We thin silicon wafers in small lots of mixed sizes, and automatic line machines are too large and too slow to change over for this work.
We want a stand-alone wafer grinder with one grinding station, loaded by hand by one operator.

1. Wafers: 100, 125, 150, 200 and 300 mm, taped on one face, up to 0.775 mm thick. The three smallest have flats, the others a notch 1 mm deep. Size changes between lots; a few minutes of handwork is acceptable.
2. Result: down to 100 µm, with thickness varying by no more than 5 µm across a 300 mm wafer.
3. Rate: 8 wafers an hour at 300 mm.
4. Process range: wheel up to 5,000 rpm, with up to 350 N between wheel and wafer. If the wafer turns too, up to 250 rpm.
5. Space: 1.4 m wide, 2.0 m deep and 2.5 m high with everything that hangs on the machine; 2,000 kg at most.
6. Loading height: 850 to 1,050 mm above the floor.
7. Site services: 400 V three-phase, 32 A; air at 0.6 MPa and deionised water at 0.4 MPa, 20 L/min, both in 12 mm hose; chiller water at 20 °C, 3 L/min, in 8 mm hose; exhaust duct 76 mm; drain hose 51 mm. There is no house vacuum.
8. Safety: nobody can reach the turning wheel. Chamber doors stay locked until it stops, also when the mains fail. Any powered guard presses a hand with no more than 75 N. Electrics to IEC 60204-1.
9. Surroundings: clean room at 20 to 25 °C. No oil may reach the wafer. Slurry must wash out with a hose.
10. Volume and cost: 40 machines a year, at a mid-market price. Thickness control comes before price.

The designer's answer:

**What the brief asks in numbers**

1. *Rate and power.* Eight wafers an hour leaves 7.5 minutes each. If grinding takes 5 of them, 675 µm must go at 2.25 µm/s. On a 300 mm wafer that is 70,700 mm² × 0.00225 mm/s = 159 mm³/s.
2. *Load.* I design for 400 N between wheel and wafer, above the 350 N asked. The 5 µm limit leads the design: small, steady deflections matter more than strength.

**How wheel and wafer meet**

3. *In-feed grinding.* The wafer turns under a cup wheel that only moves down. The alternative is a table that carries the wafer across the wheel. It needs a wheel wider than the 300 mm wafer and more than 300 mm of stroke, and its contact length grows from nothing and shrinks again, so force and deflection change across the wafer. In-feed keeps the contact arc constant.
4. *Wheel position.* The diamond ring has a mean radius of 121.5 mm, and the chuck axis lies 121.5 mm in front of the wheel axis. The ring therefore crosses the wafer's centre and leaves no stub. Thirty-six bonded segments sit on a 250 mm aluminium body.

**A force loop that runs through no cover**

5. *Iron from wheel to chuck.* Head, saddle, column and bed are GJL-300 castings. The bed is 860 × 950 × 220 mm with 22 mm walls; the column is a 500 × 310 mm box. Legs of 101.6 mm square tube carry the bed. The deck clears the column by 6 mm at front and back and the chuck bearing by 50 mm, so leaning on the cabinet hardly loads the loop.
6. *Guides.* Two size 35 rails carry four preloaded blocks, 193 mm apart vertically. At worst, 400 N acts at the chuck axis, 366.5 mm in front of the feed screw: 147 N m, or 760 N on each pair of blocks.

**Turning without runout**

7. *Air bearings for wheel and chuck.* Ball bearings cost less, but their running error repeats in the wafer and their grease sits beside a wet chamber. Porous graphite bushes and thrust rings with 10 µm films avoid both. The wheel's thrust ring has 7,720 mm², so 400 N changes its mean pressure by 0.05 MPa, against a 0.6 MPa supply. The force acts up to 121.5 mm off the axis, though: 49 N m, whose tilt of the wheel must still be worked out. Shafts and housings are 420 stainless.
8. *Wheel drive.* A built-in 5.5 kW motor gives 8.7 N m up to 6,000 rpm. At 5,000 rpm that is 4.6 kW, or 29 J for each mm³ of item 1. Chiller water takes its heat: an estimated 600 W warms 3 L/min by 3 K.
9. *Chuck drive.* An 850 W servo drives through a 28:112 belt: 5.39 × 4 = 21.6 N m before belt losses, at up to 300 rpm. At rated torque the wheel pushes sideways with 8.7 / 0.1215 = 72 N, whose line passes 93 mm from the chuck's axis at the wafer's edge: 7 N m.
10. *Making them parallel.* Two ground rings, each tapering 0.04 mm in 215, sit between spindle and head. Turned against each other they tilt the wheel by up to 0.37 mrad while the flange still bears all round. The wheel then grinds the chuck in place.

**Feeding in fractions of a micron**

11. *Screw and balance.* A 750 W servo turns a ground screw of 5 mm lead. The head weighs about 1,880 N. A counterweight would add another 190 kg of iron, so two 50 mm air cylinders lift instead: 2 × 1,762 mm² × 0.5 MPa = 1,760 N. They pull near the wheel axis, which spares the guides. Without air the motor still holds: 2π × 2.39 × 0.9 / 0.005 = 2,700 N, and without power its brake must hold 1,880 × 0.005 / 2π = 1.5 N m, which its maker has yet to confirm.
12. *Load reversal.* Only 120 N of weight remains on the screw, so grinding force reverses its load. Nut and thrust bearings are preloaded for this.
13. *Stroke.* It is 120 mm. It reaches the chuck with 4 mm of diamond worn away, and lifts a new wheel 115 mm clear for loading.

**Five wafer sizes on one chuck**

14. *Zones instead of five chucks.* Each exchanged chuck would need grinding in again. One alumina body holds five porous zones separated by lands at least 2 mm wide. Zones end 1.5 mm inside the wafer's edge and follow the flats, so a 1 mm notch opens no leak if the wafer lies within 0.5 mm of centre. A template to place it so isn't in the model yet. Four needles, turned from the table's rim, shut the outer zones. On a 100 mm wafer, counting only the 40% of open pores, the vacuum holds with 0.08 MPa × 7,300 mm² × 0.4 = 230 N. The wheel presses the wafer down too, against 72 N sideways at rated torque. Vacuum alone would need a friction coefficient of 72 / 230 = 0.31 on wet tape, to be tested.
15. *Gauging.* One finger touches the wafer and one the chuck's rim. The wafer finger slides 100 mm to suit the size. They measure the tape too: its thickness must be deducted, and its unevenness counts toward the 5 µm.

**Keeping water in and hands out**

16. *Chamber.* Tub and rear walls are 1.52 mm 304 sheet. The turning table's skirt overlaps the tub's collar by 14 mm without touching it.
17. *Front door.* It drops behind the sill. Two 25 mm cylinders at 0.15 MPa lift with 124 N; less about 55 N of door, 69 N can press a hand as it shuts. It opens downward with about 200 N, its weight included. End locks hold it shut without air.
18. *Other doors.* The side doors have spring-locked guard locks, released only when the inverter reports standstill. The rear door is interlocked. Lower panels are screwed from under the floor plate. A buffer module and a 10 L receiver keep safety circuit and bearing air alive for an estimated 13 s; the wheel brakes in 5 s.

**Making 40 a year**

- Castings: foam patterns, stress relief, then milling. This asks for 8 mm fillets and openings to clear the sand.
- Sheet parts: laser and press brake, with common thicknesses and bend radii and no press tools. Louvred panels go on the turret punch.
- Frame: sawn tube and laser-cut S235 plate, welded and painted.
- Spindle parts: turned, drilled and ground. Graphite is finished in its housing, so the fit doesn't depend on separate tolerances.
- Chuck: fired alumina, ground, then lapped on top.
- Bought: motors, drives, rails, screw, cylinders, rotary unions, gauges, valves, locks and controls. An ejector makes the vacuum.

**Order of assembly**

1. Weld and paint the frame; fit mounts and services; lower the bed; screw on the deck.
2. Build the chuck spindle with its pulley and lower it in; add motor, belt and guard under the bed.
3. Fit front door, tub, table and chuck.
4. Bolt on the column; fit rails, feed screw and saddle. Grind the tail shim until the screw lies parallel to the rails. Fit the chamber's rear walls, bellows and way covers.
5. Build the wheel spindle, bolt it into the head with its tilt rings, and fix the head to the saddle.
6. Add balancers, the walls above the column, gauge, nozzles, door cylinders and electrical backplate; pipe and wire.
7. Hang the side doors in the hood and lower it; finish piping and wiring; fit controls, rear door and lower panels.
8. Set the tilt, grind the chuck, zero the gauge.

**Check against the brief**

1. Wafer sizes: met; five zones. Changeover time is to be tested.
2. 100 µm and 5 µm variation: to be tested.
3. Eight an hour: to be tested. One wheel both roughs and finishes, a compromise of having one station. Its grit 2000 is for finishing and usually feeds far slower than 2.25 µm/s, so coarser segments must be chosen.
4. Speeds: met by the drives, 6,000 and 300 rpm. The bonded wheel's safe speed is to be proved by spinning. Force: the structure is sized for 400 N, but at rated torque the motor gives only 72 N sideways, about a fifth of 350 N. Whether the wheel cuts within that is to be tested.
5. Space: met; about 1.26 × 1.75 m and 2.19 m high, with hoses, reader and conduit. Mass: met on the estimate of 1,700 kg.
6. Loading height: met; chuck at 930 mm, sill at 935 mm and the seal on the lowered door at 938 mm. The wafer must be lifted over them.
7. Services: connections met for air, water, chiller, exhaust and drain; current about 17 A. The machine's own 51 mm drain hose ends 120 mm above the floor, too low for the site's hose to bend away under it, and the vacuum separator needs an 8 mm drain line that the brief doesn't list. An elbow joiner with an 8 mm branch must therefore come in the machine's box, with its clips and 1.2 m of 8 mm hose, so that both drain into the site's one hose; none of these is in the parts list yet. Water flow and air use are to be tested.
8. Safety: interlocks and side-door locks met. The front door's end locks are freed by a valve on the controller's ordinary outputs, not through the safety relay, so a single fault there can open it on a turning wheel: missed. A spring-locked guard lock like those of the side doors must replace the end locks; it takes one more release output on the safety relay. Still to be worked out are its place, since its tongue must rise with the door's carrier past deck and tub; its input, since stop button, side locks and door sensors take all six of the relay's; and how it lets go with the door's 55 N on its bolt. Door force: 69 N by calculation as the front door shuts, a thin margin to be tested; missed as it opens, when it pushes down with about 200 N on a hand caught at the sill. With no end locks to free, the cylinders must open it without pressure, so that it sinks on its own 55 N with the exhaust throttled. The door valve's check valves, which only opening pressure frees, must go too. None of this can come before the new lock, because the end locks also let go only under that pressure. Whether it slides freely past wiper and seals is to be tested; if it sticks, the operator can push it down. Stopping after mains loss is to be tested. A second earth conductor is provided for IEC 60204-1; conformity is to be tested.
9. Clean room: to be tested. Rails, feed screw and chuck drive lie behind bellows or under the tub, but the balance and door cylinders stand inside the hood, and their seals must shed no grease, which their order must specify. Wash-out is to be tested too.
10. Volume: met by the processes chosen. Price: not costed.

A weak spot I accept: the belt's steady pull tilts the chuck slightly, which tilt setting and grinding in place take out. Needles and gauge are set by hand, so a forgotten needle costs vacuum and a forgotten finger may read the bare chuck. This stays open: the controller must refuse to start on low vacuum or on a reading that doesn't fit the wafer.

I haven't yet built the front door's new lock or its pressureless opening into the model below. I won't release the machine without both.

design.py (build123d, millimetres) builds the pieces and their assembly, and ends with product, the parts list, where each made piece names the folder of its shop programs. Its other words: bodies: what moves as one, the first standing still; joins: how the copies of a body hold; joints: a tree, each at 0 in the pose drawn; stops: copies that meet at the end of a range; loops: pins that close a linkage; couples: gears, screws, belts and cables; order: each copy with the way it comes from, and how far; show: about six seconds of the product at work; along: threaded on before the wire is fixed; slings: cloth or cord fast to two bodies; carries: the load of its use; yearly: how many are made in a year; spec: the ratings, loads, sizes and flows of such a product; drives: what moves each axis; tools: tool points with their payload; unit: two parts of one bought reducer or screw; harnesses: wires and cables with their ends, holds and runs, cut to length. Part 1 of 9:

FILE: design.py
"""Vertical single-station wafer grinder for wafers of 100 to 300 mm. x to the right, y back from the front face, z up from the floor."""

import heapq
import math
from typing import NamedTuple

from build123d import *


# ---------------------------------------------------------------- sizes

# Stock
SHEET, STAINLESS, BRACKET = 1.9, 1.52, 3.04
PLATE, HALF_INCH, THREE_QUARTER, INCH = 6.35, 12.7, 19.05, 25.4
BEND_R, BRACKET_R, CORNER_GAP, SNAP_PLAY = 2, 4, 0.2, 0.4
TUBE, TUBE_WALL, BEAM, BEAM_WALL = 101.6, 4.76, 38.1, 3
SIDES = (1, -1)
FILM, BOND, PILOT, SHRINK = 0.01, 0.05, 0.02, 0.06  # air film, glue line and spigot play, each a side; interference of a graphite bush

# Body
WIDTH, DEPTH, BEVEL = 1140, 1480, 60
SKIRT_Z, WAIST_Z, ROOF_Z = 160, 825, 1870
HALF = WIDTH / 2
FLOOR_TOP, DECK_Z, EAVES_Z = SKIRT_Z + PLATE, WAIST_Z - PLATE, ROOF_Z - SHEET

# Feet and frame
FOOT_IN, FOOT_D, FOOT_Z, FOOT_PLATE, GUSSET_L = 75, 150, 75, 127, 85
CROSS_Y, CROSS_L, LONG_X = 133, 1070, 365
LEG_YS, PAD_W, PAD_L, PAD_BOLTS = (240, 930), 120, 200, 150
FRAME_TOP = FLOOR_TOP + TUBE
BEAM_YS, BEAM_L = (690, 1235), 960

# Cabinet
BAY_W, SIDE_BAY_Y, BAY_Z, SIDE_BAY_TOP = 816, 314, 199, 707
SIDE_BAY_W = DEPTH - 2 * SIDE_BAY_Y
PANEL_FLANGE, PANEL_GAP, MAGNET_H, MAGNET_IN, MAGNET_PITCH = 18, 2, 20, 22, 320
PANEL_REBATE, PANEL_STOP = SHEET + MAGNET_H, 38
CABINET_MID = (FLOOR_TOP + DECK_Z) / 2
FRONT_PANEL_H, SIDE_PANEL_H = DECK_Z - PANEL_GAP - BAY_Z, SIDE_BAY_TOP - PANEL_GAP - BAY_Z
SIDE_PANEL_Z = BAY_Z + SIDE_PANEL_H / 2
PULL_PITCH, PULL_Z, PULL_W, PULL_H = 455, 540, 92, 37
LOUVRE_L, LOUVRE_W, LOUVRE_H, LOUVRE_PITCH, LOUVRE_Z = 90, 18, 6, 41, 390

# Hood
OPENING_W, SILL_Z, HEADER_Z, REVEAL = 730, 935, 1417, 42
DOOR_Y0, DOOR_Y1, DOOR_Z0, DOOR_Z1, SEAM_Y = 195, 658, 903, 1715, 1075
REAR_BAY_W = 800
FLANGE, DOOR_T, DOOR_GAP, DOOR_STOP = 25, 27, 3, 31
DOOR_Y, DOOR_Z = (DOOR_Y0 + DOOR_Y1) / 2, (DOOR_Z0 + DOOR_Z1) / 2
DOOR_W, REAR_DOOR_W, DOOR_H = DOOR_Y1 - DOOR_Y0 - 2 * DOOR_GAP, REAR_BAY_W - 2 * DOOR_GAP, DOOR_Z1 - DOOR_Z0 - 2 * DOOR_GAP
WINDOW_W, WINDOW_H, WINDOW_R, WINDOW_T, WINDOW_OFF, WINDOW_LAP, WINDOW_STUDS = 243, 540, 28, 5, 5, 40, (300, 223, 2, 3)
PIVOT_IN, PIVOT_DEEP, PIVOT_D, PIVOT_L, PIVOT_PLAY, DOOR_SWING = 30, 13, 8, 6.5, 0.3, 135
DOOR_STUDS = ((20, 170, -90), (30, -45, -15))  # earth studs of door and frame: from the hinge, from the edge, turn of the lug
EARTH_STRAPS = (310, 340, 340)  # lengths at the right, left and rear door
STAY_L, STAY_T, STAY_PIVOT, STAY_SLOT_IN, STAY_Z = 215, 2.28, (-150, 64), 42, -5  # from the door's hinge, face and end
STAY_ARM_T, STAY_BUSH_L = PLATE, 10
STAY_LEAN = math.degrees(math.asin((STAY_PIVOT[1] - STAY_SLOT_IN) / STAY_L))
LATCH_IN, LATCH_W, LATCH_H, QUARTER_TURN = 41, 52, 112, 90
CAM_SQUARE, CAM_T = 7, 3
LOCK_W, LOCK_H, LOCK_DEPTH, LOCK_DZ, LOCK_SLOT, TONGUE_L, TONGUE_T, TONGUE_STUDS = 25, 120, 40, 130, (9, 20), 45, 3, 40
SILL_SCREW_X, SILL_SCREW_PITCH = 353, 41
CONSOLE_W, CONSOLE_H, CONSOLE_Y, CONSOLE_Z0 = 700, 390, 90, 1438
HATCH_W, HATCH_L, HATCH_Y, HATCH_LAP, ROOF_RIB_YS = 520, 400, 640, 25, (390, 966)
FAN, FAN_X, FAN_DZ, MAINS_X, MAINS_Z, ISOLATOR_Z = 223, 180, 240, -470, 870, 1500
FAN_DEPTH, IMPELLER_D, FAN_HUB_D = 100, 170, 70

# Control plate
CONTROL_W, CONTROL_H, CONTROL_Z, CONTROL_EDGE = 454, 337, 1641, 8
SCREEN_W, SCREEN_H, SCREEN_X, SCREEN_Z, SCREEN_RIM, GLASS_W, GLASS_H = 284, 230, -61, 1672, 12, 204, 155
BUTTON_D, BUTTON_Z, BUTTON_DX, BUTTON_DZ, BUTTON_X0, BUTTON_X1 = 22, 1507, 69, 79, -165, 121

# Accessories
TOWER_X, TOWER_Y, TOWER_Z, TOWER_D, TOWER_FOOT, TOWER_STEM, TOWER_TIER, TOWER_CAP = 528, 112, 1896, 50, 68, 157, 41, 16
HANG_X, GLAND_Z, PENDANT_Z, READER_Z, DIAL_DOWN = 440, 910, 1100, 1140, 25
HOOK_Y, HOOK_Z, GUN_OUT, GUN_SWING, GUN_TAIL = 112, 1139, 28, 20, (36, -190, 0)
CORD_D, HOSE_D, CONDUIT_D, CONDUIT_BORE = 4.6, 6, 28.5, 23
HOSE_SEAT = 5  # a gun's hose is pushed 15 into its union
CONDUIT_LOW, CONDUIT_TOP = (455, DEPTH, 915), (420, 1010, ROOF_Z)
CONDUIT_WAY = [((455, 1515, 915), (0, 1, 0)), ((522, 1590, 935), (1, 0.1, 0.5)), ((590, 1574, 1050), (0, -0.12, 1)), ((570, 1545, 1340), (0, 0, 1)), ((598, 1535, 1670), (0, -0.02, 1)),
               ((568, 1520, 1870), (-0.35, -0.15, 1)), ((495, 1420, 1955), (-0.4, -1, 0.2)), ((425, 1130, 2000), (-0.1, -1, 0)), ((420, 1010, ROOF_Z + 35), (0, 0, -1))]

# Front door, lowered behind the sill
PANE_W, PANE_T, PANE_Y, PANE_Z0, PANE_Z1, DOOR_STROKE, CARRIER_Z = 756, 6, 53.5, 330, 930, 500, 380
GUIDE_W, GUIDE_Z0, GUIDE_Z1 = 35, PANE_Z0 - 5, 1440
GUIDE_SLOT_W, GUIDE_SLOT_H = PANE_T + 0.5, (PANE_W - OPENING_W) / 2 + 3.5
UPRIGHT_X = OPENING_W / 2 + GUIDE_W + BEAM / 2
CLEAT_L, CLEAT_SCREW, CLEAT_SETTING = 38, 22, 5
LIFT_Y, LIFT_Z, LIFT_PORT, CARRIER_Y = 84, 937, 11, 98
EAR_Y, FLAG_W, FLAG_H, INTERLOCK_NOSE = 72, 24, 16, 25  # an interlock stands 1.5 from its flag, or 2 from the skin of a hinged door

# Bed and column
BED_W, BED_Y0, BED_Y1, BED_Z0, BED_Z1 = 860, 110, 1060, 560, 780
WALL, RIB, BED_TOP, PAD_H, CAST_R = 22, 18, 28, 8, 8
COLUMN_W, COLUMN_Y0, COLUMN_Y1, COLUMN_Z1, COLUMN_FOOT_W, COLUMN_FOOT_H = 500, 730, 1040, 1650, 600, 35
CHANNEL_W, CHANNEL_Y, CHANNEL_Z, CHANNEL_R = 150, 800, 1130, 22
DIAPHRAGM_ZS, CORE_RIM, CORE_W, CORE_L = (1090, 1370), 50, 300, 130
SEAT_X, SEAT_Z, SHOULDER_H = 190, 1110, 5

# Feed
FEED_STROKE, LEAD, WHEEL_GAP = 120, 5, 65  # a new wheel stands this far over the chuck
WHEEL_WEAR, OVERTRAVEL, HOME_UP = 4, 0.5, 25  # the feed follows the segments as they wear; the limits trip ahead of the stops
FEED_DOWN = WHEEL_GAP + WHEEL_WEAR + OVERTRAVEL
FEED_UP = FEED_STROKE - FEED_DOWN
GRINDING_FORCE = 400  # newtons between wheel and chuck
RAIL_X, RAIL_Y, RAIL_Z, RAIL_L, RAIL_W, RAIL_H, RAIL_PITCH = 160, 725, 1380, 520, 34, 29, 80  # size 35 profile rail
BLOCK_ZS, BLOCK_W, BLOCK_L, BLOCK_BODY_L, BLOCK_H, BLOCK_HOLES = (1277, 1470), 70, 112, 80, 55, 50
SCREW_Y, SCREW_D, NUT_Z, NUT_D, NUT_PCD, NUT_BRACKET_H = 745, 32, 1290, 50, 65, 50
THRUST_Z, THRUST_D, THRUST_H, TAIL_Z, FEED_MOTOR_Z, COUPLING_Z = 1480, 62, 15, 1176, 1625, 1560
RETAINER_LAND = 0.5
NUT_BORE, SHIM_T, TAIL_SCREWS = NUT_D + 1, 2.8, 100  # nut and tail block find their places on the screw before they are tightened
THRUST_PITCH_D, TAIL_PITCH_D, RACE_PLAY = 44, 34, 0.1  # where the rings of the bearings part
SEAL_D, SEAL_BORE, SEAL_H, SCREW_COLLAR_H, NUT_ROOM, FEED_PILOT, FEED_WINDOW = 52, 35, 7, 16, 56, 70, (76, 80, 10)
LOCK_NUT_Z = THRUST_Z + 2 * THRUST_H + SCREW_COLLAR_H
TAIL_D, TAIL_H, TAIL_CLEAR, CIRCLIP_D, CIRCLIP_T = 47, 14, 40, 19, 1.2  # bearing 6204 and its circlip
DOG_X, DOG_Z, DOG_H = 98, 1375, 44
GREASE_L, GREASE_PITCH, GREASE_OUT, BLOCK_PORT_Y = 130, 25, 15, RAIL_Y - 38
LIMIT_X, LIMIT_Y, LIMIT_NOSE, LIMIT_SETTING, SENSOR_HOLE = 220, 695, 23, 4, 12.4  # the sensors see the steel bodies of the left guide blocks
LIMIT_ZS = (BLOCK_ZS[0] - BLOCK_BODY_L / 2 - FEED_DOWN + OVERTRAVEL, *(BLOCK_ZS[1] + BLOCK_BODY_L / 2 + up for up in (HOME_UP, FEED_UP - OVERTRAVEL)))  # lower limit, home, upper limit
SADDLE_W, SADDLE_Y, SADDLE_Z1 = 570, 635, 1530
SADDLE_BACK = RAIL_Y - BLOCK_H
BALANCE_X, BALANCE_Y, BALANCE_Z, BALANCE_HOLES, EYE_W = 212, 490, 1388, 50, 21
STUD_FLATS, STUD_FLAT_ZS = 27, (30, 52)
BALANCE_ROD_L = 337
BELLOWS_H, BELLOWS_Y, BELLOWS_T, PLEATS = COLUMN_Z1 - SADDLE_Z1, 654, 28, 8
COVER_X0, COVER_X1, COVER_Z0, COVER_SCREW_X = 246, 308, 1225, 274
SHIELD_Z, SHIELD_H, CHAMBER_Y = 1380, 538, 735
COWL_X, COWL_Y, BRACKET_TOP, BALANCE_ARM_W = 42, 700, 1790, 70
HOSES_X, HOSES_Y, HOSES_Z, HOSES_PITCH, UNION_H = -108, 740, 1745, 30, 18
HOSE_FOOT, HOSE_REST_Y, HOSE_REST_Z = 100, 885, HOSES_Z - 12
CABLES_X, CABLES_Y, CABLES_PITCH = 120, 852, 44

# Head and wheel spindle
SPINDLE_Y, HEAD_Z, BOSS_D, BOSS_H, FACE_W = 500, 1217, 200, 163, 118
BELLOWS_Z = HEAD_Z - BELLOWS_H
HEAD_W, HEAD_Y, HEAD_Z1, HEAD_BORE_L = 456, 605, 1560, 100
TEETH_Z, WHEEL_D, WHEEL_H, WHEEL_BORE, WHEEL_PCD = 995, 250, 30, 160, 186
SEGMENT_R, SEGMENT_W, SEGMENT_H, SEGMENT_SET, SEGMENTS = 121.5, 4, 8, 3, 36
SEGMENT_GROOVE = (2 * (SEGMENT_R + BOND) + SEGMENT_W, 2 * (SEGMENT_R - BOND) - SEGMENT_W)
WHEEL_Z = TEETH_Z + SEGMENT_H - SEGMENT_SET
MOUNT_Z, MOUNT_H = WHEEL_Z + WHEEL_H, 25
SHAFT_Z, SHAFT_D, SHAFT_BORE, COLLAR_Z, COLLAR_D, COLLAR_H = 1050, 80, 8, 1098, 132, 20
SHAFT_RELIEF_D, SHAFT_NECK_D, ROOT_R = 78, 48, 0.6
NOSE_Z, NOSE_D, NOSE_PCD = 1060, 162, 148
SLINGER_D, SLINGER_BORE, SLINGER_Z, LABYRINTH_GAP, TRIM_PCD = 116, 108, NOSE_Z + 6, 0.5, 136
HOUSING_Z, HOUSING_D = COLLAR_Z + COLLAR_H, 150
SPINDLE_FLANGE_Z, SPINDLE_FLANGE_D, SPINDLE_PCD = 1181, 215, 182
BUSH_D, BUSH_L, BUSH_ZS, RING_D, RING_BORE, RING_H = 100, 65, (1136, 1230), 130, 84, 10
SPACER_D, BUSH_GALLERY_R, UPPER_PLENUM, LOWER_PLENUM, REGISTER_H = 240, 58, (122, 108, 2), (120, 96, 8), 3  # plenums: outer, inner, depth
BUSH_SHOULDER, EXHAUST_Z = 2, 1211
WEDGE_BORE, WEDGE_H, WEDGE_TAPER, WEDGE_CLEAR = 196, 6, 0.04, 0.5  # two tilt rings between the spindle's flange and the head
SLEEVE_Z, SLEEVE_D, SLEEVE_FOOT, MOTOR_D, CAP_Z, CAP_H = 1300, 110, 14, 120, 1450, 52
STATOR_Z, STATOR_D, STATOR_L, ROTOR_D, ROTOR_BORE, O_RING_ZS = 1328, 90, 110, 52, 36, (1324, 1430)
ENCODER_Z, SHAFT_TOP, WATER_PORT_Z, AIR_PORT_Z = 1466, 1528, 1405, 1196
UNION_SEAT_D, UNION_SEAT_H, WEIR_D, WEIR_H, STEM_PILOT_D, STEM_PILOT_L, STEM_L, LEAK_ANGLE = 44, 8, 31, 24, 18, 7, 20, -40
SHAFT_PROUD, TORQUE_PIN_R, TORQUE_PIN_D, JET_Z, JET_DIP = SHAFT_TOP - CAP_Z - CAP_H, 40, 6, -13, 9
PORT_RELIEF = [(SLEEVE_D / 2 + out, z) for out, z in ((0, -9), (0.4, -6), (0.4, 6), (0, 9))]
ENCODER_R, ENCODER_BORE, SOCKET_Z, POWER_ANGLE, SIGNAL_ANGLE, VENT_ANGLE = 33, 25, 1474, 60, 0, 120
GUARD_D, GUARD_Z, GUARD_PCD = 275, 1019, 226

# Chuck: the segment ring passes over its axis
CHUCK_Y, CHUCK_TOP, CHUCK_D, CHUCK_H, CHUCK_RIM, CHUCK_PCD = SPINDLE_Y - SEGMENT_R, TEETH_Z - WHEEL_GAP, 310, 25, 13, 336
WAFERS, WAFER_T, ZONE_IN, ZONE_LAND, ZONE_H = (100, 125, 150, 200, 300), 0.775, 1.5, 2, 8
ZONES = [(a / 2 - ZONE_IN + ZONE_LAND if a else 0, b / 2 - ZONE_IN) for a, b in zip((0, *WAFERS), WAFERS)]
WAFER_FLATS = {100: 32.5, 125: 42.5, 150: 57.5}  # lengths to SEMI M1; the zones follow them, toward the operator
ZONE_FLATS = [math.sqrt(d**2 - WAFER_FLATS.get(d, 0) ** 2) / 2 - ZONE_IN for d in WAFERS]
ZONE_GROOVE_RS, ZONE_GROOVE_W = [round(inner + flat) / 2 for (inner, _), flat in zip(ZONES, ZONE_FLATS)], 3
TABLE_D, TABLE_Z, TABLE_H, TABLE_PCD, SKIRT_T, SKIRT_H = 360, 875, 30, 210, 8, 18
NEEDLE_R, NEEDLE_D, NEEDLE_SET, NEEDLE_BORE, NEEDLE_SCREW_R, NEEDLE_SCREW_L, NEEDLE_THREAD = 36, 5, 7, 8.5, 138, 41, 12
NEEDLE_SCREW_D, NEEDLE_TAPPED, NEEDLE_SLOT_W, NEEDLE_SLOT_H, NEEDLE_SEAT = 12, 18, 1.6, 2.5, NEEDLE_D - 0.03
RUNNER_D, RUNNER_H, RUNNER_PCD, JOURNAL_D, JOURNAL_L, SPIGOT_D, SPIGOT_H, VACUUM_D = 270, 30, 105, 140, 140, 40, 12, 10
JOURNAL_Z = TABLE_Z - RUNNER_H - JOURNAL_L
STATOR_BODY_D, STATOR_FLANGE_D, STATOR_FLANGE_H, STATOR_PCD = 300, 390, 30, 350
TABLE_BUSH_D, TABLE_BUSH_L, TABLE_RING_D, TABLE_RING_BORE, TABLE_RING_H = 164, 90, 262, 170, 12
PULLEY_Z, PULLEY_H, BELT_W, BELT_PITCH, BIG_TEETH, SMALL_TEETH, BELT_CENTRES = 505, 36, 25, 5, 112, 28, 266.6  # 5M belt, 900 long
BIG_R, SMALL_R = (teeth * BELT_PITCH / math.tau - 0.57 for teeth in (BIG_TEETH, SMALL_TEETH))
TOOTH_GAP_D, TOOTH_GAP_IN, TOOTH_TIP_R = 3.3, 0.5, 0.5  # groove of an HTD 5M pulley
KEY_W, KEY_H, KEY_L, KEYWAY_R = 12, 8, 28, 23.3
PULLEY_WINDOWS = (36, 110, 6, 30)  # size, circle, number, first angle
CHUCK_MOTOR_Y, CHUCK_MOTOR_Z, CHUCK_PILOT, MOTOR_POSTS = CHUCK_Y + BELT_CENTRES, 485, 110, (210, 120)
MOTOR_PLATE_W, MOTOR_PLATE_L, TENSION_L, WASHER_T = MOTOR_POSTS[0] + 44, MOTOR_POSTS[1] + 80, 40, 2
DRIVE_END_Z, BELT_GUARD_Z, BELT_GUARD_W, BELT_GUARD_L, BELT_GUARD_FLANGE = 490, 480, 260, 340, 50
BELT_LID_Z, COVER_BACK = BED_Z0 - SHEET, MOTOR_POSTS[1] / 2 + 24

# Tub, gauge and nozzles
TUB_W, TUB_L, TUB_TOP, GAP_W, GAP_Z, TUB_COLLAR_D = 800, 550, 1055, 404, 895, 330
APRON_W, APRON_FALL, APRON_LIP, WIPER_PRESS = OPENING_W - 6, 4, 15, 0.4
SHELF_X, SHELF_Y0, SHELF_Y1 = -205, 106, 400
SHELF_Z = TUB_TOP + BRACKET_R + BRACKET
SHELF_LEG_Y, RINSE_WALL = 270, 3
TUB_FLOOR, TUB_WASHER_T, NOZZLE_WASHER_T = WAIST_Z + STAINLESS, 1, 1.5  # bonded washers seal the holes in the floor
DRAIN, DRAIN_D, MIST_X, MIST_Y, MIST_Z, MIST_D, STUB_L, STUB_WALL = (175, 600), 50.8, 340, 900, 970, 76.2, 62, 1.6
DRAIN_END_Z, DRAIN_HOSE_D, DRAIN_HOSE_L, MIST_DUCT_D = 490, 59, 420, MIST_D + 4  # the drain's clip lies under the bed, in reach from the right bay
POST_COLLAR_D, POST_COLLAR_H, STRAINER_H, LEVEL_Y, LEVEL_Z = 76.2, 48, 30, 430, 853
POST, POST_D, POST_TOP, ARM_Z, ARM_SLIT, SPARE_GLAND_X, SPARE_GLAND_Z = (-285, 450), 63.5, 1125, 1010, 2, -338, 953
ARM_CORNERS = [(-92, -148), (20, -148), (104, -110), (104, -78), (48, 30), (18, 40), (18, 68), (-18, 68), (-18, 40), (-48, 30), (-92, -70)]
GAUGE_GLAND_Y, GAUGE_GLAND_Z, GAUGE_LEAD_D, GAUGE_LEAD_PITCH, APRON_Y = 338, 915, 4, 5, 63
FINGER_L, FINGER_Z, FINGER_LIFT, FINGER_TIPS = 135, 992, 6, ((-135, 356), (-141, 320))
GAUGE_REACH, GAUGE_SCREWS, GAUGE_GRIP = 100, 50, 18  # slid right in, the wafer finger stands 42 from the chuck's axis
RINSE_X0, RINSE_X1, RINSE_Z, RINSE_BLOCK_X, NOZZLE, NOZZLE_TOP = -375, -87, 1077, -327, (-72, 165), 985
NOZZLE_D, NOZZLE_BORE, NOZZLE_FOOT, NOZZLE_FLATS, NOZZLE_PIN_D, NOZZLE_PIN_L, NOZZLE_SCREW_Z, NOZZLE_SEAL_Z = 44, 6, 20, 41, 15, 50, 10, 42
NOZZLE_Z = TUB_FLOOR + NOZZLE_WASHER_T + NOZZLE_FOOT
NOZZLE_JET_Z, NOZZLE_DIP, NOZZLE_AIM = 959, 8, math.degrees(math.atan2(CHUCK_Y - NOZZLE[1], -NOZZLE[0]))  # the jet lands 20 short of the chuck's axis

# Electrical cabinet and services
BACKPLATE_W, BACKPLATE_Y, BACKPLATE_FLANGE = 1070, 1110, 35
DRIVES_TOP, DIN_ZS, DUCT_ZS, DIN_L, FILTER_Z, EARTH_Z, TOOTHED_T = 1240, (1685, 1440, 1195), (1820, 1570, 1310, 1080), 420, 975, 870, 0.6
SERVICE_W, SERVICE_H, SERVICE_Y, RECEIVER_Y, MANIFOLD_X, MANIFOLD_Z, VALVE_PITCH = 830, 490, 1250, 1120, -257, 600, 60
MANIFOLD_L, MANIFOLD_W, GALLERY_Z, OUTLET_Z, VALVE_PORT, VALVE_BORE = 4 * VALVE_PITCH + 30, 50.8, 16, 36, 7, 9
WHEEL_WATER_X, WHEEL_WATER_Z = MANIFOLD_X - 1.5 * VALVE_PITCH, 515
TRAY_X, TRAY_W, TRAY_L, TRAY_H, LEAK_X, LEAK_Y = -250, 320, 180, 30, -370, 1330
SEPARATOR_X, SEPARATOR_HEAD, SEPARATOR_DRAIN_Y, VACUUM_VALVE_H, DRAIN_UNION_L = -150, 66, 1445, 36, 16
AIR_X, AIR_Z, AIR_OUT, DRY_AIR_X, VACUUM_X, VACUUM_Z, WATER_X, COOLANT_XS = 340, 435, 38, -15, -250, 478, MANIFOLD_X - VALVE_PITCH, (-190, -250)
ISLAND_VALVE_H, SANDWICH_REGULATOR, SANDWICH_THROTTLE = 72, 24, 14
ISLAND_STACKS = {"gun": 0, "door": SANDWICH_REGULATOR + SANDWICH_THROTTLE, "wafer finger": 0, "rim finger": 0, "balancers": SANDWICH_REGULATOR, "ejector": 0,
                 "release": SANDWICH_REGULATOR + SANDWICH_THROTTLE}  # height of the plates under each air valve
UTILITY_Z = (SIDE_BAY_TOP + DECK_Z) / 2
RAIL_DEVICES = {"Controller": (160, 90, 85), "Input output module": (40, 90, 85), "Safety relay": (135, 100, 115), "Gauge amplifier": (70, 90, 85), "Power supply": (63, 125, 118), "Buffer module": (85, 125, 118),
                "Three pole breaker": (54, 85, 75), "Single pole breaker": (18, 85, 75), "Contactor": (45, 85, 100), "Terminal strip": (110, 70, 70)}  # width, height, depth

# Interface board: each plug has its place along the board, its row and its nets
BOARD_W, BOARD_H, BOARD_T, BOARD_X, BOARD_HOLES, STANDOFF_H, PLUG_ROW = 280, 112, 1.6, 220, (88, 100, 4, 2), 12, 38
OUTPUTS = ["WHEEL", "RINSE", "SPRAY", "FLUSH", "RED", "AMBER", "GREEN", "LAMP", "FAN"]
INPUTS = ["AIR", "VACUUM", "WATER", "COOLANT", "LOW", "HOME", "HIGH"]
CHANNEL_X, CHANNEL_PITCH = -100, 20
BOARD_PLUGS = {
    "J1": (100, 1, ["+24V", "GND"]),
    "J2": (100, -1, [*(f"SET_{name}" for name in OUTPUTS), "GND"]),
    "J3": (60, -1, [*(f"IS_{name}" for name in reversed(INPUTS)), "COM"]),
    **{f"J{4 + k}": (CHANNEL_X + k * CHANNEL_PITCH, 1, [f"V_{name}", name]) for k, name in enumerate(OUTPUTS[:4])},
    "J8": (CHANNEL_X + 5 * CHANNEL_PITCH, 1, ["V_TOWER", *OUTPUTS[4:7]]),
    **{f"J{9 + k}": (CHANNEL_X + (7 + k) * CHANNEL_PITCH, 1, [f"V_{name}", name]) for k, name in enumerate(OUTPUTS[7:])},
    **{f"J{11 + k}": (CHANNEL_X + k * CHANNEL_PITCH, -1, ["V_SENSE", "GND", name]) for k, name in enumerate(INPUTS)},
}

# Ways of cables and hoses: a riser on each side of the backplate, a duct on each side of the bed, one up the column, one under the roof
WAY_X, WAY_D, SLOT_PITCH, SLOT_W, TIE_H, TERMINAL_Z = 460, 60, 20, 12, 6, 40
RISER_Y, COLUMN_WAY_Y, CHUCK_WAY_Y, FRONT_WAY_Y, BED_WAY_Z, ROOF_WAY_Z, FRONT_RUN_Y = 1152, 990, 490, 345, 728, 1820, 135
BED_DUCT_Y, RISER_Z, MOTOR_WAY, LIMIT_WAY, CONSOLE_WAY, LAMP_WAY_X = 820, 1305, (80, 1165), (-277, 1635), (300, 1793), -330
ANCHOR_ZS, ANCHOR_SCREW = (1150, 1300, 1450, 1600), 13
DUCTS = {  # length, width, depth, places along it where the fingers are broken out
    "Wire duct": (2 * WAY_X - WAY_D, WAY_D, 80, ()),
    "Short duct": (440, WAY_D, 80, ()),
    "Riser duct": (930, WAY_D, 80, [z - RISER_Z for z in (*DUCT_ZS[1:], EARTH_Z)]),
    "Service duct": (820, WAY_D, 100, ()),
    "Bed duct": (840, WAY_D, WAY_D, [s * (y - BED_DUCT_Y) for s in SIDES for y in (RISER_Y, COLUMN_WAY_Y)]),
    "Column duct": (700, WAY_D, WAY_D, ()),
    "Roof duct": (860, WAY_D, WAY_D, ()),
}

# Screws: pitch, clearance hole, counterbore, cap head, socket
PITCH = {3: 0.5, 4: 0.7, 5: 0.8, 6: 1, 8: 1.25, 10: 1.5, 12: 1.75, 16: 2, 20: 2.5, 24: 3}
CLEAR = {3: 3.2, 4: 4.5, 5: 5.5, 6: 6.6, 8: 9, 10: 11, 12: 13.5, 16: 17.5}
COUNTERBORE = {4: 8, 5: 10, 6: 11, 8: 14, 10: 17.5, 12: 20, 16: 26}
CAP_HEAD = {4: (7, 3), 5: (8.5, 4), 6: (10, 5), 8: (13, 6), 10: (16, 8), 12: (18, 10), 16: (24, 14)}
BUTTON_HEAD = {3: (5.7, 2), 4: (7.6, 2.5), 5: (9.5, 3), 6: (10.5, 4), 10: (17.5, 6)}
CLINCH = {4: (5.4, 7.9, 2), 5: (6.4, 8.7, 2), 6: (8.7, 11, 4)}  # shank, body, height
FITTING_THREAD = {6: 5, 10: 10, 16: 12}  # lengths
SQUEEZE, GROOVE_W = 0.2, 1.35  # of an O-ring's cord

CUT = Mode.SUBTRACT
ON_BASE = (Align.CENTER, Align.CENTER, Align.MIN)


# ---------------------------------------------------------------- places

def spin(angle):
    return Rot(0, 0, angle)


def down(x, y, z):
    return Pos(x, y, z) * Rot(180, 0, 0)


def wall(x, y, z, turn):
    """A place on an upright face: z points out of it and y up. turn 0 faces the operator."""
    return Pos(x, y, z) * spin(turn) * Rot(90, 0, 0)


def front(x, y, z):
    return wall(x, y, z, 0)


def rear(x, y, z):
    return wall(x, y, z, 180)


def flank(side, x, y, z):
    return wall(side * x, y, z, 90 * side)


def radial(r, angle, z):
    """A place on a round face about z, pointing outward."""
    return spin(angle) * flank(1, r, 0, z)


def circle(place, pcd, count, start=0):
    return [place * spin(start + 360 * k / count) * Pos(pcd / 2, 0) for k in range(count)]


def grid(place, dx, dy, nx=2, ny=2):
    return [place * Pos((i - (nx - 1) / 2) * dx, (j - (ny - 1) / 2) * dy) for i in range(nx) for j in range(ny)]


def row(place, pitch, count=2):
    return grid(place, pitch, 0, count, 1)


def stack(place, pitch, count=2):
    return grid(place, 0, pitch, 1, count)


def on_spindle(z):
    return Pos(0, SPINDLE_Y, z)


def on_chuck(z):
    return Pos(0, CHUCK_Y, z)


def on_screw(z):
    return Pos(0, SCREW_Y, z)


def on_controls(column, line):
    return front(BUTTON_X1 + column * BUTTON_DX, -BRACKET, BUTTON_Z + line * BUTTON_DZ)


def on_backplate(x, z):
    return rear(x, BACKPLATE_Y, z)


def on_services(x, z):
    return rear(x, SERVICE_Y, z)


OVER = Rot(180, 0, 0)
CORNERS = [Pos(-HALF, 0), Pos(HALF, 0) * spin(90), Pos(HALF, DEPTH) * spin(180), Pos(-HALF, DEPTH) * spin(270)]
FLIPPED_CORNERS = [Pos(-HALF, 0), Pos(HALF, 0) * Rot(0, 180, 0), Pos(HALF, DEPTH) * spin(180), Pos(-HALF, DEPTH) * OVER]
PULLS = row(Pos(0, PULL_Z - SIDE_PANEL_Z), PULL_PITCH)
LOUVRES = grid(Pos(0, LOUVRE_Z - SIDE_PANEL_Z), PULL_PITCH, LOUVRE_PITCH, 2, 3)
DOOR_NAMES, FINGER_NAMES = ["right", "left", "rear"], ["wafer finger", "rim finger"]
DOORS = [flank(1, HALF, DOOR_Y, DOOR_Z), flank(-1, HALF, DOOR_Y, DOOR_Z) * spin(180), rear(0, DEPTH, DOOR_Z)]
DOOR_WIDTHS = [DOOR_W, DOOR_W, REAR_DOOR_W]
WINDOWS = [door * Pos(WINDOW_OFF, 0, -SHEET) * OVER for door in DOORS[:2]]
LATCHES = [door * Pos(LATCH_IN - w / 2, 0) for door, w in zip(DOORS, DOOR_WIDTHS)]
PIVOTS = [door * Pos(w / 2 - PIVOT_IN, -s * (DOOR_H / 2 + DOOR_GAP), -PIVOT_DEEP) * Rot(-90 * s, 0, 0) for door, w in zip(DOORS, DOOR_WIDTHS) for s in SIDES]
INTERLOCKS = [DOORS[2] * Pos(15 - REAR_DOOR_W / 2, 330, -DOOR_T - SHEET)]
LOCKS = [door * Pos(15 - DOOR_W / 2, s * LOCK_DZ, -DOOR_T - SHEET) * spin(90 - 90 * s) for door, s in zip(DOORS, SIDES)]
TONGUES = [lock * down(0, 0, DOOR_T) for lock in LOCKS]
HOOKS = [flank(1, HALF, HOOK_Y, HOOK_Z), wall(BEVEL / 3 - HALF, BEVEL * 2 / 3, HOOK_Z, -45)]
GUN_HANGS = [Pos(0, 0, GUN_OUT) * Rot(0, -GUN_SWING, 0), Pos(0, 0, GUN_OUT)]
GUN_UNIONS = [hook * Pos(0, GLAND_Z - HOOK_Z) for hook in HOOKS]
BOTTOM_ROW = [front(BUTTON_X0 + k * BUTTON_DX, -BRACKET, BUTTON_Z) for k in range(4)]
FINGERS = [Pos(x - FINGER_L, y, FINGER_Z) for x, y in FINGER_TIPS]
TOWER = Pos(TOWER_X, TOWER_Y, TOWER_Z)
NOZZLE_SEAT = Pos(*NOZZLE, NOZZLE_Z) * spin(NOZZLE_AIM)
CLEAT_SEATS = [Pos(0, -CLEAT_SCREW, BRACKET) * spin(90), front(0, -BRACKET, CLEAT_SCREW)]
MOTOR_SEAT = Pos(0, CHUCK_MOTOR_Y, CHUCK_MOTOR_Z)
GREASE_BLOCK = rear(0, SADDLE_BACK, SADDLE_Z1 - INCH / 2)
BLOCK_PORTS = [row(Pos(0, BLOCK_PORT_Y, z + BLOCK_L / 2), 2 * RAIL_X) for z in BLOCK_ZS]
HEAD_HOSES = row(front(HOSES_X, HOSES_Y, HOSES_Z), HOSES_PITCH, 4)  # bearing air, coolant in, wheel water, coolant back
ISOLATOR = rear(MAINS_X, DEPTH, ISOLATOR_Z)
TUB_FRONT, TUB_BACK = CHUCK_Y - TUB_L / 2, CHUCK_Y + TUB_L / 2
STAYS = [door * Pos(w / 2 - PIVOT_IN, DOOR_H / 2) * Rot(-90, 0, 0) for door, w in zip(DOORS, DOOR_WIDTHS)]
STAY_ARMS = [stay * Pos(*STAY_PIVOT, STAY_Z - STAY_ARM_T) * spin(180 + STAY_LEAN) for stay in STAYS]
MANIFOLD = on_services(MANIFOLD_X, MANIFOLD_Z) * spin(180)
BOARD = on_backplate(BOARD_X, DIN_ZS[0]) * Pos(0, 0, STANDOFF_H - BRACKET)
UPRIGHT = spin(90)
NEEDLE_WAYS = [on_chuck(TABLE_Z) * radial(0, 90 * k, TABLE_H / 2) for k in range(len(ZONES) - 1)]
ZONE_RISERS = [spin(90 * k) * Pos(r, 0) for k, r in enumerate(ZONE_GROOVE_RS[1:])]
LIFTING_HOLES = circle(Pos(0, 0, BED_Z1 - JOURNAL_Z), STATOR_PCD, 2, 90)
TRIM_HOLES = circle(on_spindle(MOUNT_Z - 6) * OVER, TRIM_PCD, 12, 15)
WHEEL_JETS = [radial(0, 60 * k, JET_Z) * Rot(JET_DIP, 0, 0) for k in range(6)]
WEDGE_FACE = Plane((0, 0, WEDGE_H), z_dir=(-WEDGE_TAPER, 0, SPINDLE_FLANGE_D))
JACKING_HOLES = {  # three or four M6 through 30, to ease a piece out of its register
    "Upper runner": circle(Pos(), RUNNER_PCD, 3, 30),
    "Lower runner": circle(Pos(), RUNNER_PCD, 3, 30),
    "Table": circle(Pos(), TABLE_PCD, 4, 22.5),
    "Table housing": circle(Pos(0, 0, BED_Z1 - JOURNAL_Z), STATOR_PCD, 4, 45),
}

# Tie mounts, and what each is bonded to. The lines pass along x.
TIES = {
    **{f"roof {k}": (down(x, FRONT_RUN_Y, EAVES_Z), "Roof-1") for k, x in enumerate((-250, 0, 230, 400), 1)},
    **{f"lamp {k}": (rear(LAMP_WAY_X, CONSOLE_Y, z) * UPRIGHT, "Console box-1") for k, z in enumerate((1660, 1740), 1)},
    "screen": (front(-CONSOLE_WAY[0], CONSOLE_Y - SHEET, 1700) * UPRIGHT, "Console box-1"),
    "stop": (front(CONSOLE_WAY[0], CONSOLE_Y - SHEET, 1700) * UPRIGHT, "Console box-1"),
    **{f"reader {k}": (rear(-490, SHEET, z) * UPRIGHT, "Left front post-1") for k, z in enumerate((1030, 1260, 1490), 1)},
    **{f"{side} tub {k}": (flank(s, TUB_W / 2, y, LIFT_Z + LIFT_PORT), "Tub-1") for side, s in zip(DOOR_NAMES, SIDES) for k, y in enumerate((190, 295), 1)},
    **{f"{side} deck {k}": (Pos(s * WAY_X, y, WAIST_Z) * UPRIGHT, "Deck-1") for side, s in zip(DOOR_NAMES, SIDES) for k, y in enumerate((160, 250), 1)},
    "door stop": (wall(HALF - DOOR_T - SHEET, DOOR_Y0 + DOOR_STOP - 13, 1770, -90) * UPRIGHT, "Right front post-1"),
    **{f"limit {k}": (front(LIMIT_WAY[0], CHAMBER_Y, z) * UPRIGHT, "Left chamber wall-1") for k, z in enumerate((1240, 1480), 1)},
    **{f"mains {k}": (front(MAINS_X, DEPTH - SHEET, z) * UPRIGHT, "Left rear post-1") for k, z in enumerate((1070, 1210, 1350), 1)},
    **{f"{side} wall": (wall(s * (HALF - SHEET), 1300, DUCT_ZS[1], -90 * s), f"{side.title()} rear post-1") for side, s in zip(DOOR_NAMES, SIDES)},
    "fan door": (front(-325, DEPTH - SHEET, 1200) * UPRIGHT, "Rear door-1"),
    "fan wall": (wall(SHEET - HALF, 1330, DUCT_ZS[2], 90), "Left rear post-1"),
    **{f"{side} arm": (Pos(s * BALANCE_X, 660, COLUMN_Z1 + INCH) * UPRIGHT, f"Balance arm-{k}") for k, (side, s) in enumerate(zip(DOOR_NAMES, SIDES), 1)},
    **{f"head {k}": (Pos(hose.position.X, HOSE_REST_Y, HOSE_REST_Z) * UPRIGHT, "Hose bracket-1") for k, hose in enumerate(HEAD_HOSES, 1)},
    "bed window": (wall(CORE_RIM - COLUMN_W / 2, 925, BED_Z1 - (PAD_H + BED_TOP) / 2, 90) * UPRIGHT, "Bed-1"),
    **{f"{side} grease": (rear(s * 85, SADDLE_BACK, 1432), "Saddle-1") for side, s in zip(DOOR_NAMES, SIDES)},
    "nut grease": (rear(-62, SADDLE_BACK, 1375) * UPRIGHT, "Saddle-1"),
    **{f"leak {k}": (wall(SHEET - HALF, y, z, 90) * UPRIGHT, "Cabinet post-4") for k, (y, z) in enumerate(((LEAK_Y, 370), (1240, 590)), 1)},
    **{name: (place * Pos(0, 0, 2), duct) for side, s, k in zip(DOOR_NAMES, SIDES, (1, 2)) for name, place, duct in (
        (f"{side} of controls", on_backplate(s * 340, DUCT_ZS[1]), "Wire duct-2"),
        (f"{side} riser", on_backplate(s * WAY_X, 930) * UPRIGHT, f"Riser duct-{k}"),
        (f"{side} bed duct", flank(s, BED_W / 2, 450, BED_WAY_Z), f"Bed duct-{k}"))},
    "top duct": (rear(-340, BACKPLATE_Y + 2, DUCT_ZS[0]), "Wire duct-1"),
    "column duct": (flank(-1, COLUMN_W / 2 + 2, COLUMN_WAY_Y, 980) * UPRIGHT, "Column duct-1"),
    "roof duct": (down(-WAY_X, 290, EAVES_Z - PANEL_FLANGE - 2) * UPRIGHT, "Roof duct-1"),
    "leg": (wall(TUBE / 2 - LONG_X, LEG_YS[0], 490, 90), "Leg-3"),
    **{f"floor {k}": (Pos(VACUUM_X, y, FLOOR_TOP) * UPRIGHT, "Floor plate-1") for k, y in enumerate((850, 500), 1)},
    **{f"union drain {k}": (flank(1, BOSS_D / 2 + 4, SPINDLE_Y + 20, z) * UPRIGHT, "Head bracket-1") for k, z in enumerate((1360, 1240), 1)},
    **{f"{side} lock": (wall(s * (HALF - DOOR_T - SHEET), DOOR_Y0 + DOOR_STOP - 13, 1615, -90 * s) * UPRIGHT, f"{side.title()} front post-1") for side, s in zip(DOOR_NAMES, SIDES)},
    **{f"earth {k}": (Pos(x, 1320, WAIST_Z), "Deck-1") for k, x in enumerate((-350, -220), 1)},
}

# Tie anchors for the heavy lines, screwed to bed and column
ANCHORS = {
    "bed": rear(MOTOR_WAY[0], BED_Y1, 620) * UPRIGHT,
    "bed sole": down(CORE_RIM + 12 - COLUMN_W / 2, BED_Y1 - WALL / 2, BED_Z0) * UPRIGHT,
    "column": Pos(0, 1015, COLUMN_Z1),
    **{f"back {k}": rear(HEAD_HOSES[2].position.X, COLUMN_Y1, z) * spin(-90) for k, z in enumerate(ANCHOR_ZS, 1)},
}

# Where the copies of each piece stand.
AT = {
    # Frame and cabinet
    "Floor plate": [Pos(0, DEPTH / 2, SKIRT_Z)],
    "Foot plate": [c * Pos(0, 0, FOOT_Z) for c in CORNERS],
    "Foot gusset": [c * p for c in CORNERS for p in (front(FOOT_PLATE, THREE_QUARTER, FOOT_Z), flank(1, 0, FOOT_PLATE, FOOT_Z))],
    "Foot web": [c * p for c in CORNERS for p in (flank(1, FOOT_PLATE, THREE_QUARTER, FOOT_Z), front(THREE_QUARTER, FOOT_PLATE + HALF_INCH, FOOT_Z))],
    "Mount pad": [c * Pos(FOOT_IN, FOOT_IN) for c in CORNERS],
    "Mount stud": [c * Pos(FOOT_IN, FOOT_IN) for c in CORNERS],
    "Mount nut": [c * Pos(FOOT_IN, FOOT_IN, FOOT_Z + INCH) for c in CORNERS],
    "Cross tube": [flank(1, -CROSS_L / 2, y, FLOOR_TOP + TUBE / 2) for y in (CROSS_Y, DEPTH - CROSS_Y)],
    "Long tube": [rear(s * LONG_X, CROSS_Y + TUBE / 2, FLOOR_TOP + TUBE / 2) for s in SIDES],
    "Leg": [Pos(s * LONG_X, y, FRAME_TOP) for s in SIDES for y in LEG_YS],
    "Leg pad": [Pos(s * LONG_X, y, BED_Z0 - THREE_QUARTER) for s in SIDES for y in LEG_YS],
    "Door upright": [Pos(s * UPRIGHT_X, PANE_Y, FLOOR_TOP) for s in SIDES],
    "Cabinet post": [Pos(0, 0, CABINET_MID) * c for c in FLIPPED_CORNERS],
    "Post cap": [Pos(0, 0, DECK_Z - PLATE / 2) * c for c in FLIPPED_CORNERS],
    "End rail": [front(0, 0, (FLOOR_TOP + BAY_Z) / 2), rear(0, DEPTH, (FLOOR_TOP + BAY_Z) / 2)],
    "Side rail": [flank(s, HALF, DEPTH / 2, (FLOOR_TOP + BAY_Z) / 2) for s in SIDES],
    "Waist rail": [flank(s, HALF, DEPTH / 2, (SIDE_BAY_TOP + DECK_Z) / 2) for s in SIDES],
    "Utility rail": [rear(0, DEPTH, (SIDE_BAY_TOP + DECK_Z) / 2)],
    "Bulkhead union": [rear(AIR_X, DEPTH, UTILITY_Z)],
    "Coolant union": [rear(x, DEPTH, UTILITY_Z) for x in COOLANT_XS],
    "Drain union": [down(SEPARATOR_X, SEPARATOR_DRAIN_Y, SKIRT_Z)],
    "Panel magnet": [p * Pos(0, 0, -PANEL_REBATE) for face, w in ((front(0, 0, CABINET_MID), BAY_W), (rear(0, DEPTH, CABINET_MID), BAY_W), *((flank(s, HALF, DEPTH / 2, CABINET_MID), SIDE_BAY_W) for s in SIDES))
                     for p in grid(face, w - 2 * MAGNET_IN, MAGNET_PITCH)],
    "Front panel": [front(0, 0, BAY_Z + FRONT_PANEL_H / 2)],
    "Rear panel": [rear(0, DEPTH, SIDE_PANEL_Z)],
    "Louvred panel": [flank(s, HALF, DEPTH / 2, SIDE_PANEL_Z) for s in SIDES],
    "Recessed pull": [p for face in (rear(0, DEPTH, PULL_Z), *(flank(s, HALF, DEPTH / 2, PULL_Z) for s in SIDES)) for p in row(face, PULL_PITCH)],
    "Deck": [Pos(0, DEPTH / 2, DECK_Z)],
    "Deck beam": [flank(1, -BEAM_L / 2, y, DECK_Z - BEAM / 2) for y in BEAM_YS],
    # Bed, column and feed
    "Bed": [on_chuck(BED_Z0)],
    "Column": [Pos(0, COLUMN_Y0, BED_Z1)],
    "Column dowel": row(Pos(0, (COLUMN_Y0 + COLUMN_Y1) / 2, BED_Z1 - 20), (COLUMN_W + COLUMN_FOOT_W) / 2),
    "Feed dowel": [*row(front(0, CHANNEL_Y + 12, (THRUST_Z + FEED_MOTOR_Z) / 2), 106), *row(front(0, SADDLE_Y + 12, 1450), 220)],
    "Guide rail": [front(s * RAIL_X, RAIL_Y, RAIL_Z) for s in SIDES],
    "Guide block": [front(s * RAIL_X, RAIL_Y, z) for s in SIDES for z in BLOCK_ZS],
    "Ball screw": [on_screw(TAIL_Z)],
    "Ball nut": [on_screw(NUT_Z)],
    "Grease block": [GREASE_BLOCK],
    "Grease nipple": [*BLOCK_PORTS[1], *row(GREASE_BLOCK * rear(0, INCH / 2, GREASE_OUT), GREASE_PITCH, 3)],
    "Grease fitting": [*BLOCK_PORTS[0], on_screw(NUT_Z) * radial(40, 210, -6), *row(GREASE_BLOCK * front(0, -INCH / 2, GREASE_OUT), GREASE_PITCH, 3)],
    "Nut bracket": [on_screw(NUT_Z)],
    "Feed housing": [on_screw(THRUST_Z)],
    "Bearing retainer": [on_screw(THRUST_Z) * OVER],
    "Thrust bearing outer": [on_screw(THRUST_Z + k * THRUST_H) for k in range(2)],
    "Thrust bearing inner": [on_screw(THRUST_Z + k * THRUST_H) for k in range(2)],
    "Screw collar": [on_screw(THRUST_Z + 2 * THRUST_H)],
    "Screw seal": [on_screw(LOCK_NUT_Z - SEAL_H - 3)],
    "Screw lock nut": [on_screw(LOCK_NUT_Z)],
    "Tail block": [on_screw(TAIL_Z)],
    "Tail shim": [front(0, CHANNEL_Y, TAIL_Z + 3)],
    "Tail bearing outer": [on_screw(TAIL_Z)],
    "Tail bearing inner": [on_screw(TAIL_Z)],
    "Tail circlip": [on_screw(TAIL_Z - CIRCLIP_T)],
    "Feed coupling": [on_screw(COUPLING_Z)],
    "Feed motor": [on_screw(FEED_MOTOR_Z) * spin(180)],
    "Feed motor shaft": [on_screw(FEED_MOTOR_Z)],
    "Saddle": [Pos(0, SADDLE_Y, HEAD_Z)],
    "Stop dog": [rear(DOG_X, SADDLE_BACK, DOG_Z)],
    "Stop block": [front(DOG_X, RAIL_Y, DOG_Z - DOG_H - FEED_DOWN), front(DOG_X, RAIL_Y, DOG_Z + DOG_H + FEED_UP)],
    "Limit bracket": [Pos(-LIMIT_X, COLUMN_Y0, LIMIT_ZS[0])],
    "Limit sensor": [wall(-LIMIT_X, LIMIT_Y, z, 90) for z in LIMIT_ZS],
    "Limit sensor nut": [wall(BRACKET - LIMIT_X, LIMIT_Y, z, 90) for z in LIMIT_ZS],
    "Balance arm": [Pos(s * BALANCE_X, BALANCE_Y, COLUMN_Z1) for s in SIDES],
    "Balance cylinder": [Pos(s * BALANCE_X, BALANCE_Y, COLUMN_Z1 + INCH) for s in SIDES],
    "Balance rod": [Pos(s * BALANCE_X, BALANCE_Y, BALANCE_Z + 37) for s in SIDES],
    "Rod eye": [Pos(s * BALANCE_X, BALANCE_Y, BALANCE_Z) for s in SIDES],
    "Rod eye nut": [Pos(s * BALANCE_X, BALANCE_Y, BALANCE_Z + 64) for s in SIDES],
    "Balance stud": [front(s * BALANCE_X, HEAD_Y, BALANCE_Z) for s in SIDES],
    "Stud nut": [front(s * BALANCE_X, BALANCE_Y - EYE_W / 2, BALANCE_Z) for s in SIDES],
    "Bellows bracket": [Pos(0, COLUMN_Y0, BELLOWS_Z)],
    "Way bellows": [Pos(0, BELLOWS_Y, z) for z in (BELLOWS_Z, SADDLE_Z1)],
    "Right way cover": [Pos(COVER_X1, SADDLE_Y - STAINLESS, COVER_Z0)],
    "Left way cover": [Pos(-COVER_X1, SADDLE_Y - STAINLESS, COVER_Z0)],
    "Way shield": [Pos(COVER_X1 - 4, CHAMBER_Y, SHIELD_Z), Pos(4 - COVER_X1, CHAMBER_Y, SHIELD_Z) * Rot(0, 180, 0)],
    "Way hood": [Pos(0, BELLOWS_Y, COLUMN_Z1)],
    "Motor wall": [Pos(0, HOSES_Y, COLUMN_Z1)],
    "Cable wall": [Pos(0, HOSES_Y, COLUMN_Z1)],
    "Hose bracket": [Pos(HOSES_X, HOSES_Y, COLUMN_Z1)],
    "Head union": [*HEAD_HOSES[:2], HEAD_HOSES[3]],
    "Head water union": [HEAD_HOSES[2]],
    "Cable bracket": [Pos(CABLES_X, CABLES_Y, COLUMN_Z1) * spin(180)],
    "Power gland": [rear(CABLES_X - CABLES_PITCH / 2, CABLES_Y, HOSES_Z)],
    "Signal gland": [rear(CABLES_X + CABLES_PITCH / 2, CABLES_Y, HOSES_Z)],
    "Bracket gland nut": row(front(CABLES_X, CABLES_Y - BRACKET, HOSES_Z), CABLES_PITCH),
    # Head and wheel spindle
    "Head bracket": [on_spindle(HEAD_Z)],

    "Spindle housing": [on_spindle(HOUSING_Z)],
    "Spindle air bush": [on_spindle(z) for z in BUSH_ZS],
    "Spindle thrust ring": [on_spindle(HOUSING_Z), on_spindle(COLLAR_Z) * OVER],
    "Thrust spacer": [on_spindle(COLLAR_Z)],
    "Tilt ring": [on_spindle(HEAD_Z - 2 * WEDGE_H), on_spindle(HEAD_Z) * Rot(0, 180, 0)],
    "Nose cap": [on_spindle(NOSE_Z)],
    "Gallery plug": [on_spindle(COLLAR_Z - RING_H - 4.5) * radial(NOSE_D / 2, 180, 0)],
    "Nose dowel": circle(on_spindle(COLLAR_Z - 10), NOSE_PCD, 2, 60),
    "Gallery O-ring": [on_spindle(z) * Pos(-NOSE_PCD / 2, 0) for z in (COLLAR_Z + 0.6, HOUSING_Z - 0.6)],
    "Flange O-ring": [on_spindle(SHAFT_Z - 0.6)],
    "Spindle shaft": [on_spindle(SHAFT_Z)],
    "Wheel flange": [on_spindle(MOUNT_Z)],
    "Balancing screw": TRIM_HOLES[::4],
    "Wheel body": [on_spindle(WHEEL_Z)],
    "Diamond segment": circle(on_spindle(TEETH_Z), 2 * SEGMENT_R, SEGMENTS),
    "Motor sleeve": [on_spindle(SLEEVE_Z)],
    "Jacket O-ring": [on_spindle(z) for z in O_RING_ZS],
    "Union O-ring": [on_spindle(SHAFT_TOP - 3), on_chuck(DRIVE_END_Z + 3)],
    "Cooling jacket": [on_spindle(SLEEVE_Z + SLEEVE_FOOT)],
    "Spindle stator": [on_spindle(STATOR_Z)],
    "Spindle rotor": [on_spindle(STATOR_Z)],
    "Rotor nut": [on_spindle(STATOR_Z + STATOR_L)],
    "Encoder ring": [on_spindle(ENCODER_Z)],
    "Encoder head": [on_spindle(CAP_Z + CAP_H - 12) * Pos(0, -ENCODER_R)],
    "Motor cap": [on_spindle(CAP_Z)],
    "Power socket": [on_spindle(SOCKET_Z) * radial(MOTOR_D / 2, POWER_ANGLE, 0)],
    "Signal socket": [on_spindle(SOCKET_Z) * radial(MOTOR_D / 2, SIGNAL_ANGLE, 0)],
    "Wheel union": [on_spindle(CAP_Z + CAP_H)],
    "Wheel union rotor": [on_spindle(CAP_Z + CAP_H)],
    "Spindle elbow": [on_spindle(0) * p for p in (radial(MOTOR_D / 2, 235, WATER_PORT_Z), radial(MOTOR_D / 2, 90, WATER_PORT_Z), radial(SPINDLE_FLANGE_D / 2, 180, AIR_PORT_Z))],
    "Leak fitting": [on_spindle(HOUSING_Z) * spin(10) * Pos(GUARD_PCD / 2, 0)],
    "Guard lid": circle(on_spindle(HOUSING_Z), 0, 2, 90),
    "Guard band": circle(on_spindle(GUARD_Z), 0, 2, 90),
    # Chuck and work spindle
    "Table housing": [on_chuck(JOURNAL_Z)],
    "Table elbow": [on_chuck(BED_Z1 + STATOR_FLANGE_H / 2) * radial(STATOR_FLANGE_D / 2, 0, 0) * spin(-90)],
    "Table air bush": [on_chuck(JOURNAL_Z + (JOURNAL_L - TABLE_BUSH_L) / 2)],
    "Table thrust ring": [on_chuck(JOURNAL_Z + FILM), on_chuck(JOURNAL_Z + JOURNAL_L - FILM) * OVER],
    "Table journal": [on_chuck(JOURNAL_Z)],
    "Upper runner": [on_chuck(JOURNAL_Z + JOURNAL_L)],
    "Lower runner": [on_chuck(JOURNAL_Z) * OVER],
    "Drive shaft": [on_chuck(DRIVE_END_Z)],
    "Table": [on_chuck(TABLE_Z)],
    "Spigot O-ring": [on_chuck(z + s * 7) for z0 in (JOURNAL_Z - RUNNER_H, TABLE_Z - RUNNER_H) for z, s in zip((z0, z0 + RUNNER_H), SIDES)],
    "Zone needle": [way * Pos(0, 0, NEEDLE_R) for way in NEEDLE_WAYS],
    "Needle screw": [way * Pos(0, 0, NEEDLE_SCREW_R) for way in NEEDLE_WAYS],
    "Needle O-ring": [way * Pos(0, 0, NEEDLE_SCREW_R + 12) for way in NEEDLE_WAYS],
    "Zone O-ring": [on_chuck(TABLE_Z + TABLE_H - 0.6) * riser for riser in ZONE_RISERS],
    "Centre O-ring": [on_chuck(TABLE_Z + TABLE_H - 0.6)],
    "Chuck body": [on_chuck(CHUCK_TOP - CHUCK_H)],
    **{f"Porous zone {d}": [on_chuck(CHUCK_TOP - ZONE_H)] for d in WAFERS},
    "Wafer": [on_chuck(CHUCK_TOP)],
    "Chuck pulley": [on_chuck(PULLEY_Z)],
    "Chuck key": [on_chuck(PULLEY_Z) * radial(15, 0, PULLEY_H / 2)],
    "Pulley nut": [on_chuck(PULLEY_Z) * OVER],
    "Motor pulley": [Pos(0, CHUCK_MOTOR_Y, PULLEY_Z)],
    "Chuck belt": [on_chuck(PULLEY_Z + (PULLEY_H - BELT_W) / 2)],
    "Motor plate": [MOTOR_SEAT],
    "Motor spacer": grid(MOTOR_SEAT * Pos(0, 0, HALF_INCH), *MOTOR_POSTS),
    "Motor plate washer": grid(MOTOR_SEAT * OVER, *MOTOR_POSTS),
